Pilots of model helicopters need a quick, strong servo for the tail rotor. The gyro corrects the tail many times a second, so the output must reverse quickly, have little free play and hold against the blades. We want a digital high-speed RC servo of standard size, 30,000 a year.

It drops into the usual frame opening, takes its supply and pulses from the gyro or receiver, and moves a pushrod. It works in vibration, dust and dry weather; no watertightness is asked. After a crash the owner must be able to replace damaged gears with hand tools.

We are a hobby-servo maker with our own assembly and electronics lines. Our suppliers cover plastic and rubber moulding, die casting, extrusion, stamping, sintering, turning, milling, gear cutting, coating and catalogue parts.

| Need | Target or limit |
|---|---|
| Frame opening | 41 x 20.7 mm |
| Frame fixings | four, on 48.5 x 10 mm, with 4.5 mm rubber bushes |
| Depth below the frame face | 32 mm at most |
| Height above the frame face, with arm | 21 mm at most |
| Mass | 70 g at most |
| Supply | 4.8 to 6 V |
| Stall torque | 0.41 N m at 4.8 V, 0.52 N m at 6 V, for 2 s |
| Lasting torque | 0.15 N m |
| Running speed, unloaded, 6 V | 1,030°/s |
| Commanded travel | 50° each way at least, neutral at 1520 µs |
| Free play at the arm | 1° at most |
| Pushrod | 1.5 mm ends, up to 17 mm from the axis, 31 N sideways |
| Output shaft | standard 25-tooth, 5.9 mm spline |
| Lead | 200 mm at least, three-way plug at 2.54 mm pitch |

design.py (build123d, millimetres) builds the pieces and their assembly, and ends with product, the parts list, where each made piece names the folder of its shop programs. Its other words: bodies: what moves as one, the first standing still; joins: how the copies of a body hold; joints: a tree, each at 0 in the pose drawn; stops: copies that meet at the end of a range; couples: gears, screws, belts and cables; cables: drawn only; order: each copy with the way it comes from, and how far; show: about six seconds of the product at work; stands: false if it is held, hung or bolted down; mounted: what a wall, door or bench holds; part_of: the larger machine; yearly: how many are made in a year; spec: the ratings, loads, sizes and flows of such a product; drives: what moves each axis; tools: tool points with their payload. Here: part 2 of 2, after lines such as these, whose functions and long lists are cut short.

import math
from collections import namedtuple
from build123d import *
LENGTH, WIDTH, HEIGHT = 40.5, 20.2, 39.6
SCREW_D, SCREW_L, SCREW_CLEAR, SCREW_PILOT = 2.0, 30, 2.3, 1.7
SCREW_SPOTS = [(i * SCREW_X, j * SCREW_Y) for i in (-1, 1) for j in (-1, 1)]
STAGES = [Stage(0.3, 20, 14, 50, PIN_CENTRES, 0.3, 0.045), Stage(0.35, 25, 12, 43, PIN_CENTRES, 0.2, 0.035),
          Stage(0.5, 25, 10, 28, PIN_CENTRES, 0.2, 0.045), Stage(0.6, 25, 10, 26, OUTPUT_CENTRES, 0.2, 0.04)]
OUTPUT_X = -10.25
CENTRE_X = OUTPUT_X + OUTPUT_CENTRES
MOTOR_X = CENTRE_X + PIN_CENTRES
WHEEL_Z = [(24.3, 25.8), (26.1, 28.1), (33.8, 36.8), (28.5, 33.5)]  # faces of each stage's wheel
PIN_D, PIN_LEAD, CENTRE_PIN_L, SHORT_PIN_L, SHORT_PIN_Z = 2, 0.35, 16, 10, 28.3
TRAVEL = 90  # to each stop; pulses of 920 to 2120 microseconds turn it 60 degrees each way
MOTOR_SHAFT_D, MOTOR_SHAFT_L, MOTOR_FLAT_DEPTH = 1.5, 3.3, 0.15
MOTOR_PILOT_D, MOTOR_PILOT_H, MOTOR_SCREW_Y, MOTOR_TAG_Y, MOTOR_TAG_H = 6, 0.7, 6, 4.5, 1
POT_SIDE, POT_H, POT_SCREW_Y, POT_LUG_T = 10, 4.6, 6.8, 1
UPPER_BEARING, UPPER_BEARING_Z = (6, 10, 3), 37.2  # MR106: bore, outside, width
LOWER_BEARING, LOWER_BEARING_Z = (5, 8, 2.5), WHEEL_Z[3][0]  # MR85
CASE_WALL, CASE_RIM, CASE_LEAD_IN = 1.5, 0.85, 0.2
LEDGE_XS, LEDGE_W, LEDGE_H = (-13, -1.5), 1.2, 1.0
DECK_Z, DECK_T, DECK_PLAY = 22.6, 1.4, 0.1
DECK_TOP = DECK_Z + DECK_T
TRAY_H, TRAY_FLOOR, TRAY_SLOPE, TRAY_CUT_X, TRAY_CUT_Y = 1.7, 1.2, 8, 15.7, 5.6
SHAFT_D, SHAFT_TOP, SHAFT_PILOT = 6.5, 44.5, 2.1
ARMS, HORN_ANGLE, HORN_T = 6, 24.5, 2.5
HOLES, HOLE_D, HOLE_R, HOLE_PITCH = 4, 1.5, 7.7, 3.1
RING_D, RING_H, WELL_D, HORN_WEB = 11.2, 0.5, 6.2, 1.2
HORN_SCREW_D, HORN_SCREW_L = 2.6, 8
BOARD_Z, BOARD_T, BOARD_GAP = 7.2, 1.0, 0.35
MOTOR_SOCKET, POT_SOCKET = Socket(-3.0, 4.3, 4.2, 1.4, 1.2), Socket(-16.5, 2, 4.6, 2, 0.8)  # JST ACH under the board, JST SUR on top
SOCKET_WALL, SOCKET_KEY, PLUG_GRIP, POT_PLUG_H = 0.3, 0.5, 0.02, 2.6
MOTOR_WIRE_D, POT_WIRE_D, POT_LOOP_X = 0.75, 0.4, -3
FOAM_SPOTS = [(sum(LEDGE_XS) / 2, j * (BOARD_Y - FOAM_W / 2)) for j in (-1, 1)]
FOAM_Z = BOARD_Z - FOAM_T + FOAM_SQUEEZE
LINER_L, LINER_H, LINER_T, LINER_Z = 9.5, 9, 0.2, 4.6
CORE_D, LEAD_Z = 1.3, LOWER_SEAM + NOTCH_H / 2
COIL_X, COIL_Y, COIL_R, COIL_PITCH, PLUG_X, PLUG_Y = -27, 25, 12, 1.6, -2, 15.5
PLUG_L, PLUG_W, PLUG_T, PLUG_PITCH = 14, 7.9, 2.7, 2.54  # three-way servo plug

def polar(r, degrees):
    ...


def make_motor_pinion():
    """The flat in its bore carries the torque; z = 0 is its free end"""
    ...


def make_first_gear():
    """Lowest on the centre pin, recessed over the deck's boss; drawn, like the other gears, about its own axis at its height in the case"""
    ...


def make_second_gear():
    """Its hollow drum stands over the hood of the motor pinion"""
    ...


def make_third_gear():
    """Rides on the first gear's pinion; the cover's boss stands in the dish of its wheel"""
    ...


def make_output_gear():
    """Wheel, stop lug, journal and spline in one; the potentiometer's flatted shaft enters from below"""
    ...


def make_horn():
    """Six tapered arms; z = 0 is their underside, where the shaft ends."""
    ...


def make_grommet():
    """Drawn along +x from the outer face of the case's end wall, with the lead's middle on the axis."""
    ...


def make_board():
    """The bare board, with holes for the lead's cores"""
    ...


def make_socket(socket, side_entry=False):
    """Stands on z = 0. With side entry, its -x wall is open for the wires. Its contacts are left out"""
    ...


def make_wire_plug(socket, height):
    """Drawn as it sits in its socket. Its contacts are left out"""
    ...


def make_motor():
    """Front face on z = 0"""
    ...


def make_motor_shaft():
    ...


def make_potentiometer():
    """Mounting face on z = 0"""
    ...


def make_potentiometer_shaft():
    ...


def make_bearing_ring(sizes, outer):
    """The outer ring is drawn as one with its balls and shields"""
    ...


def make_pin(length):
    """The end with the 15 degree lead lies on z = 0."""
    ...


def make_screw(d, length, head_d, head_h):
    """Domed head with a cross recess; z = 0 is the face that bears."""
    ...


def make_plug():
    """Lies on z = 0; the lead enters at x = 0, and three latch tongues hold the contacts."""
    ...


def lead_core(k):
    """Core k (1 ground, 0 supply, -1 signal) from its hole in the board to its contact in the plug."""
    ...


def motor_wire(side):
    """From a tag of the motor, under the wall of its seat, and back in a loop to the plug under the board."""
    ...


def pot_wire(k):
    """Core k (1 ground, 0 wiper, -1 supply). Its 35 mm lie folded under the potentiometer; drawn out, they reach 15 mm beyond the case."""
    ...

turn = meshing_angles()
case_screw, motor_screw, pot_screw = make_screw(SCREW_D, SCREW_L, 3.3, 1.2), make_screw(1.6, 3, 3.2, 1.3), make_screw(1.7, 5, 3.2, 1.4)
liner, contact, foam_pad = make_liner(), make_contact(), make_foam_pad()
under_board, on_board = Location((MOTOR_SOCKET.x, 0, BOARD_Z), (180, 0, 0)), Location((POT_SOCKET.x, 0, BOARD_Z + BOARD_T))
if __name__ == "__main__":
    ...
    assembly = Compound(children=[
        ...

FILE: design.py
        Location((OUTPUT_X, 0, SHAFT_TOP), HORN_ANGLE) * make_horn(),  # Horn-1
        Location((OUTPUT_X, 0, SHAFT_TOP + HORN_WEB), HORN_ANGLE) * make_screw(HORN_SCREW_D, HORN_SCREW_L, 5.6, 1.8),  # Horn screw-1
        Location((OUTPUT_X, 0, 0)) * make_output_gear(),  # Output gear-1
        Location((CENTRE_X, 0, 0), turn[3]) * make_third_gear(),  # Third gear-1
        Location((MOTOR_X, 0, 0), turn[2]) * make_second_gear(),  # Second gear-1
        Location((CENTRE_X, 0, 0), turn[1]) * make_first_gear(),  # First gear-1
        Location((MOTOR_X, 0, DECK_Z + MOTOR_SHAFT_L), (180, 0, -turn[0])) * make_motor_pinion(),  # Motor pinion-1
        Location((MOTOR_X, 0, DECK_Z)) * make_motor(),  # Motor-1
        Location((MOTOR_X, 0, DECK_Z), turn[0]) * make_motor_shaft(),  # Motor shaft-1
        Location((OUTPUT_X, 0, DECK_Z)) * make_potentiometer(),  # Potentiometer-1
        Location((OUTPUT_X, 0, DECK_Z)) * make_potentiometer_shaft(),  # Potentiometer shaft-1
        Location((OUTPUT_X, 0, UPPER_BEARING_Z)) * make_bearing_ring(UPPER_BEARING, False),  # Upper bearing inner ring-1
        Location((OUTPUT_X, 0, UPPER_BEARING_Z)) * make_bearing_ring(UPPER_BEARING, True),  # Upper bearing outer ring-1
        Location((OUTPUT_X, 0, LOWER_BEARING_Z)) * make_bearing_ring(LOWER_BEARING, False),  # Lower bearing inner ring-1
        Location((OUTPUT_X, 0, LOWER_BEARING_Z)) * make_bearing_ring(LOWER_BEARING, True),  # Lower bearing outer ring-1
        Location((CENTRE_X, 0, DECK_Z)) * make_pin(CENTRE_PIN_L),  # Centre pin-1
        Location((MOTOR_X, 0, SHORT_PIN_Z)) * make_pin(SHORT_PIN_L),  # Short pin-1
        Location((0, 0, BOARD_Z)) * make_board(),  # Board-1
        under_board * make_socket(MOTOR_SOCKET, side_entry=True),  # Motor socket-1
        under_board * make_wire_plug(MOTOR_SOCKET, MOTOR_SOCKET.height),  # Motor plug-1
        on_board * make_socket(POT_SOCKET),  # Potentiometer socket-1
        on_board * make_wire_plug(POT_SOCKET, POT_PLUG_H),  # Potentiometer plug-1
        *[Location((x, y, FOAM_Z)) * foam_pad for x, y in FOAM_SPOTS],  # Foam pad
        *[Location((sum(LEDGE_XS) / 2, j * (WIDTH / 2 - CASE_WALL), LINER_Z + LINER_H / 2), (j * 90, 0, 0)) * liner for j in (-1, 1)],  # Liner
        Location((-LENGTH / 2, 0, LEAD_Z)) * make_grommet(),  # Grommet-1
        Location((PLUG_X, PLUG_Y, 0)) * make_plug(),  # Plug-1
        *[Location((PLUG_X, PLUG_Y + k * PLUG_PITCH, PLUG_T / 2)) * contact for k in (-1, 0, 1)],  # Plug contact
        *[Location((x, y, TRAY_H), (180, 0, 0)) * case_screw for x, y in SCREW_SPOTS],  # Case screw
        *[Location((MOTOR_X, j * MOTOR_SCREW_Y, DECK_TOP)) * motor_screw for j in (-1, 1)],  # Motor screw
        *[Location((OUTPUT_X, j * POT_SCREW_Y, DECK_Z - POT_LUG_T), (180, 0, 0)) * pot_screw for j in (-1, 1)],  # Potentiometer screw
    ])

BLACK = "#2a292c plastic"
MOTOR = "coreless DC motor 17 x 20, 6 V, 17000 rpm, 8.5 mN m and 2.8 A at stall, 1.5 mm shaft with a flat"
POTENTIOMETER = "servo potentiometer 10 mm, 5k linear, 220 degrees, flatted shaft"
UPPER, LOWER = "ball bearing MR106ZZ 6 x 10 x 3", "ball bearing MR85ZZ 5 x 8 x 2.5"
PLUG = "servo plug, three crimp contacts at 2.54 mm, 3 A"
OUTER_HOLE = polar(HOLE_R + (HOLES - 1) * HOLE_PITCH, HORN_ANGLE + 240)
TOOL_POINT = [OUTPUT_X + OUTER_HOLE[0], OUTER_HOLE[1], SHAFT_TOP + HORN_T]


def tapping(d, length, pitch):
    return [{"male": True, "d": d, "pitch": -pitch, "from": [0, 0, 0], "to": [0, 0, -length]}]


def hinge(name, x, z, **more):
    return {"name": name, "type": "hinge", "on": "case", "moves": name, "at": [x, 0, z], "axis": [0, 0, 1], **more}


def mesh(number, follows, drive, between):
    return {"follows": follows, "drive": drive, "ratio": -STAGES[number].wheel / STAGES[number].pinion, "between": between}


def from_above(*copies, travel=20):
    return {"put": list(copies), "from": [0, 0, 1], "travel": travel}


def from_below(*copies, travel=20):
    return {"put": list(copies), "from": [0, 0, -1], "travel": travel}


product = {
    "name": "Digital high-speed tail servo, standard size",
    "yearly": 30000,
    "pieces": {
        # Only the grooves, cut after anodising, are bare metal; the chambers are anodised too
        "Middle case": {"folder": "middle_case", "material": "aluminium 6063-T6", "finish": "#37423f anodised aluminium", "inside": "aluminium"},
        "Top cover": {"folder": "top_cover", "material": "PA6-GF30", "finish": BLACK},
        "Bottom cover": {"folder": "bottom_cover", "material": "PA6-GF30", "finish": BLACK},
        "Gear deck": {"folder": "gear_deck", "material": "PA6-GF30", "finish": BLACK},
        "Label": {"folder": "label", "material": "PET", "finish": "#141416 plastic"},
        "Horn": {"folder": "horn", "material": "PA6-GF30", "finish": BLACK},
        "Output gear": {"folder": "output_gear", "material": "PA6-GF30", "finish": BLACK},
        "Third gear": {"folder": "third_gear", "material": "PA6-GF30", "finish": BLACK},
        "Second gear": {"folder": "second_gear", "material": "PA6-GF30", "finish": "white plastic"},
        "First gear": {"folder": "first_gear", "material": "PA6-GF30", "finish": "white plastic"},
        "Motor pinion": {"folder": "motor_pinion", "material": "brass C360", "finish": "brass"},
        "Board": {"folder": "board", "material": "FR4", "finish": "green plastic"},
        "Foam pad": {"folder": "foam_pad", "material": "foam", "finish": "dark grey plastic"},
        "Liner": {"folder": "liner", "material": "PET", "finish": "#d9a441 plastic"},
        "Grommet": {"folder": "grommet", "material": "rubber NBR", "finish": "black rubber"},
        "Motor": {"bought": MOTOR, "material": "steel, nickel plated", "finish": "nickel", "grams": 21.3,
                  "threads": [{"male": False, "d": 1.6, "pitch": 0.35, "from": [0, j * MOTOR_SCREW_Y, 0], "to": [0, j * MOTOR_SCREW_Y, -2.5]} for j in (-1, 1)]},
        "Motor shaft": {"bought": MOTOR, "material": "stainless steel", "finish": "steel", "grams": 0.3},
        "Potentiometer": {"bought": POTENTIOMETER, "material": "PBT", "finish": "#1d3f78 plastic", "grams": 1.5},
        "Potentiometer shaft": {"bought": POTENTIOMETER, "material": "brass", "finish": "brass", "grams": 0.8},
        "Upper bearing inner ring": {"bought": UPPER, "material": "bearing steel", "finish": "steel", "grams": 0.25},
        "Upper bearing outer ring": {"bought": UPPER, "material": "bearing steel", "finish": "steel", "grams": 0.55},
        "Lower bearing inner ring": {"bought": LOWER, "material": "bearing steel", "finish": "steel", "grams": 0.12},
        "Lower bearing outer ring": {"bought": LOWER, "material": "bearing steel", "finish": "steel", "grams": 0.25},
        "Centre pin": {"bought": f"hardened dowel pin {PIN_D} m6 x {CENTRE_PIN_L}, steel, ISO 8734", "material": "hardened steel, 60 HRC", "finish": "ground steel", "grams": 0.39},
        "Short pin": {"bought": f"hardened dowel pin {PIN_D} m6 x {SHORT_PIN_L}, steel, ISO 8734", "material": "hardened steel, 60 HRC", "finish": "ground steel", "grams": 0.24},
        "Horn screw": {"bought": "truss head tapping screw 2.6 x 8, cross recess", "material": "steel", "finish": "blackened steel", "grams": 0.5, "threads": tapping(HORN_SCREW_D, HORN_SCREW_L, 0.9)},
        "Case screw": {"bought": "small pan head tapping screw 2 x 30, cross recess", "material": "steel", "finish": "blackened steel", "grams": 0.65, "threads": tapping(SCREW_D, SCREW_L, 0.6)},
        "Motor screw": {"bought": "ISO7045 M1.6x3"},
        "Potentiometer screw": {"bought": "TAPPING 1.7x5"},
        "Motor socket": {"bought": "board socket JST BM02B-ACHSS, 2 poles at 1.2 mm, 2.5 A", "material": "LCP", "finish": "white plastic", "grams": 0.03},
        "Motor plug": {"bought": "crimp plug JST ACHR-02V, 2 poles at 1.2 mm, 2.5 A", "material": "PBT", "finish": "white plastic", "grams": 0.03},
        "Potentiometer socket": {"bought": "board socket JST BM03B-SURS, 3 poles at 0.8 mm, 0.5 A", "material": "PA9T", "finish": "white plastic", "grams": 0.02},
        "Potentiometer plug": {"bought": "wire plug JST 03SUR-32S, 3 poles at 0.8 mm, 0.5 A", "material": "PA66", "finish": "white plastic", "grams": 0.02},
        "Plug": {"bought": PLUG, "material": "PBT", "finish": "black plastic", "grams": 0.25},
        "Plug contact": {"bought": PLUG, "material": "brass, gold plated", "finish": "gold", "grams": 0.08},
    },
    "bodies": {
        "case": ["Middle case-1"],
        "output": ["Output gear-1", "Horn-1", "Horn screw-1", "Potentiometer shaft-1", "Upper bearing inner ring-1", "Lower bearing outer ring-1"],
        "third gear": ["Third gear-1"],
        "second gear": ["Second gear-1"],
        "first gear": ["First gear-1"],
        "rotor": ["Motor shaft-1", "Motor pinion-1"],
    },
    "joins": [
        ["Potentiometer shaft-1", "Output gear-1", "press"],
        ["Horn-1", "Output gear-1", "press"],
        ["Lower bearing outer ring-1", "Output gear-1", "press"],
        ["Upper bearing outer ring-1", "Top cover-1", "press"],
        ["Centre pin-1", "Gear deck-1", "press"],
        ["Short pin-1", "Gear deck-1", "press"],
        *[[f"{name} socket-1", "Board-1", "solder"] for name in ("Motor", "Potentiometer")],
        *[[f"{name} plug-1", f"{name} socket-1", "press"] for name in ("Motor", "Potentiometer")],
        # Label, liners and pads are self-adhesive; the motor screws are set with threadlocker, the pinion with retaining compound.
        ["Motor pinion-1", "Motor shaft-1", "glue"],
        *[[f"Motor screw-{n}", "Motor-1", "glue"] for n in (1, 2)],
        ["Label-1", "Top cover-1", "glue"],
        ["Liner-1", "Middle case-1", "glue"],
        ["Liner-2", "Middle case-1", "glue"],
        *[[f"Foam pad-{n}", "Bottom cover-1", "glue"] for n in (1, 2)],
    ],
    "joints": [
        hinge("output", OUTPUT_X, UPPER_BEARING_Z, range=[-TRAVEL, TRAVEL]),
        hinge("third gear", CENTRE_X, WHEEL_Z[2][0]),
        hinge("second gear", MOTOR_X, WHEEL_Z[2][0]),
        hinge("first gear", CENTRE_X, WHEEL_Z[0][1]),
        hinge("rotor", MOTOR_X, DECK_Z),
    ],
    "stops": [{"joint": "output", "at": end, "between": ["Output gear-1", "Top cover-1"]} for end in (-TRAVEL, TRAVEL)],
    "couples": [
        mesh(3, "third gear", "output", ["Third gear-1", "Output gear-1"]),
        mesh(2, "second gear", "third gear", ["Second gear-1", "Third gear-1"]),
        mesh(1, "first gear", "second gear", ["First gear-1", "Second gear-1"]),
        mesh(0, "rotor", "first gear", ["Motor pinion-1", "First gear-1"]),
    ],
    # 8.5 mN m x 93.2 x 70% is 0.55 N m, held to 0.52 by the processor; 17000 rpm / 93.2 is 60 degrees in 0.055 s, before gear drag.
    "drives": [{"joint": "output", "by": ["Motor-1", "Motor shaft-1"], "rated": 0.41, "peak": 0.52, "speed": 1030, "brake": False}],
    # The load is no weight but a pushrod's sideways force, 24 N at the outer hole for the rated torque
    "tools": [{"on": "Horn-1", "at": TOOL_POINT, "payload_kg": 2.45}],
    # Supply rail: 4.8 to 6 V, 2.65 A at stall, from the receiver by the red and black cores (22 AWG) to J1.
    # Logic rail: 4 V, 10 mA, from regulator U2, for processor U1, the low gates of the bridge and the potentiometer.
    # Command: the white core, 1520 microseconds at neutral, to a timer input of U1.
    # Motor: bridge Q1 to Q4 (3 A), by two wires from socket J2. Potentiometer: three wires from socket J3, the wiper to an analogue input of U1.
    # Stall guard: the bridge returns through shunt R9. U1 sums the current squared; at a stall it holds the current to 2.65 A, and after 2 s to 0.85 A, 1.54 W in the winding.
    # There is no brake and no stop circuit: without supply the motor is free.
    "cables": [
        *[{"d": CORE_D, "finish": f"{colour} plastic", "through": lead_core(k)} for k, colour in ((1, "black"), (0, "red"), (-1, "white"))],
        *[{"d": MOTOR_WIRE_D, "finish": f"{colour} plastic", "through": motor_wire(side)} for side, colour in ((1, "red"), (-1, "blue"))],
        *[{"d": POT_WIRE_D, "finish": f"{colour} plastic", "through": pot_wire(k)} for k, colour in ((1, "black"), (0, "yellow"), (-1, "red"))],
    ],
    "order": [
        # Motor and potentiometer come with their wires and plugs on.
        {"group": "motor", "steps": [{"put": ["Motor-1", "Motor shaft-1"]}, from_above("Motor pinion-1", travel=5)]},
        {"group": "deck", "steps": [
            {"put": ["Gear deck-1"]},
            from_above("Centre pin-1", "Short pin-1", travel=10),  # on an anvil that reaches under the hood
            from_below("Potentiometer-1", "Potentiometer shaft-1"),
            from_below("Potentiometer screw-1", "Potentiometer screw-2"),
            from_below("@motor"),
            from_above("Motor screw-1", "Motor screw-2"),
        ]},
        # Each bearing is pressed home by its outer ring, so that no force passes through the balls.
        {"group": "output", "steps": [{"put": ["Output gear-1"]}, from_below("Lower bearing inner ring-1", "Lower bearing outer ring-1", travel=5)]},
        {"group": "cover", "steps": [{"put": ["Top cover-1"]}, from_below("Upper bearing inner ring-1", "Upper bearing outer ring-1")]},
        # The lead comes crimped to its plug, and is threaded through the grommet and soldered to the board on the bench
        {"group": "board", "steps": [
            {"put": ["Board-1"]},
            from_below("Motor socket-1", travel=5),
            from_above("Potentiometer socket-1", travel=5),
            from_above("Potentiometer plug-1", travel=5),  # at the open end of the case, just before the board goes in
        ]},
        {"group": "base", "steps": [{"put": ["Bottom cover-1"]}, from_above("Foam pad-1", "Foam pad-2", travel=5)]},
        {"put": ["Middle case-1"]},
        {"put": ["Liner-1"], "path": [[0, 2, 0], [0, 0, -15]]},
        {"put": ["Liner-2"], "path": [[0, -2, 0], [0, 0, -15]]},
        from_above("@deck", travel=30),  # with thermal compound in the motor's seat
        # Pins, teeth and thrust faces get silicone grease as the gears go in.
        from_above("First gear-1"),
        from_above("Second gear-1"),
        from_above("@output"),
        from_above("Third gear-1"),
        from_above("@cover", travel=25),
        # The servo is turned over on to its top cover, so that the board lies on its ledges until the bottom cover is screwed on.
        from_below("@board"),
        from_below("Grommet-1"),
        from_below("Motor plug-1", travel=10),
        {"put": ["Plug-1", "Plug contact-1", "Plug contact-2", "Plug contact-3"], "from": [0, 0, 1], "travel": 10},
        from_below("@base"),
        from_below(*[f"Case screw-{n}" for n in (1, 2, 3, 4)], travel=35),
        from_above("Label-1", travel=5),
        from_above("Horn-1", travel=10),  # started by hand; its screw draws it home
        from_above("Horn screw-1", travel=12),
    ],
    "show": [{"move": {"output": angle}, "seconds": seconds}
             for angle, seconds in ((60, 1), (-60, 1.5), (0, 0.8), (30, 0.4), (-30, 0.5), (45, 0.6), (-45, 0.7), (0, 0.6))],
    "spec": {"grams": 60, "volts": 6,
             "loads": [{"joint": "output", "newton_metres": 0.52},
                       {"on": "Horn-1", "newtons": 31, "way": [*polar(1, HORN_ANGLE + 330), 0], "at": TOOL_POINT}]},
    "stands": False,
    "mounted": ["Top cover-1"],
    "part_of": "model helicopter",
}
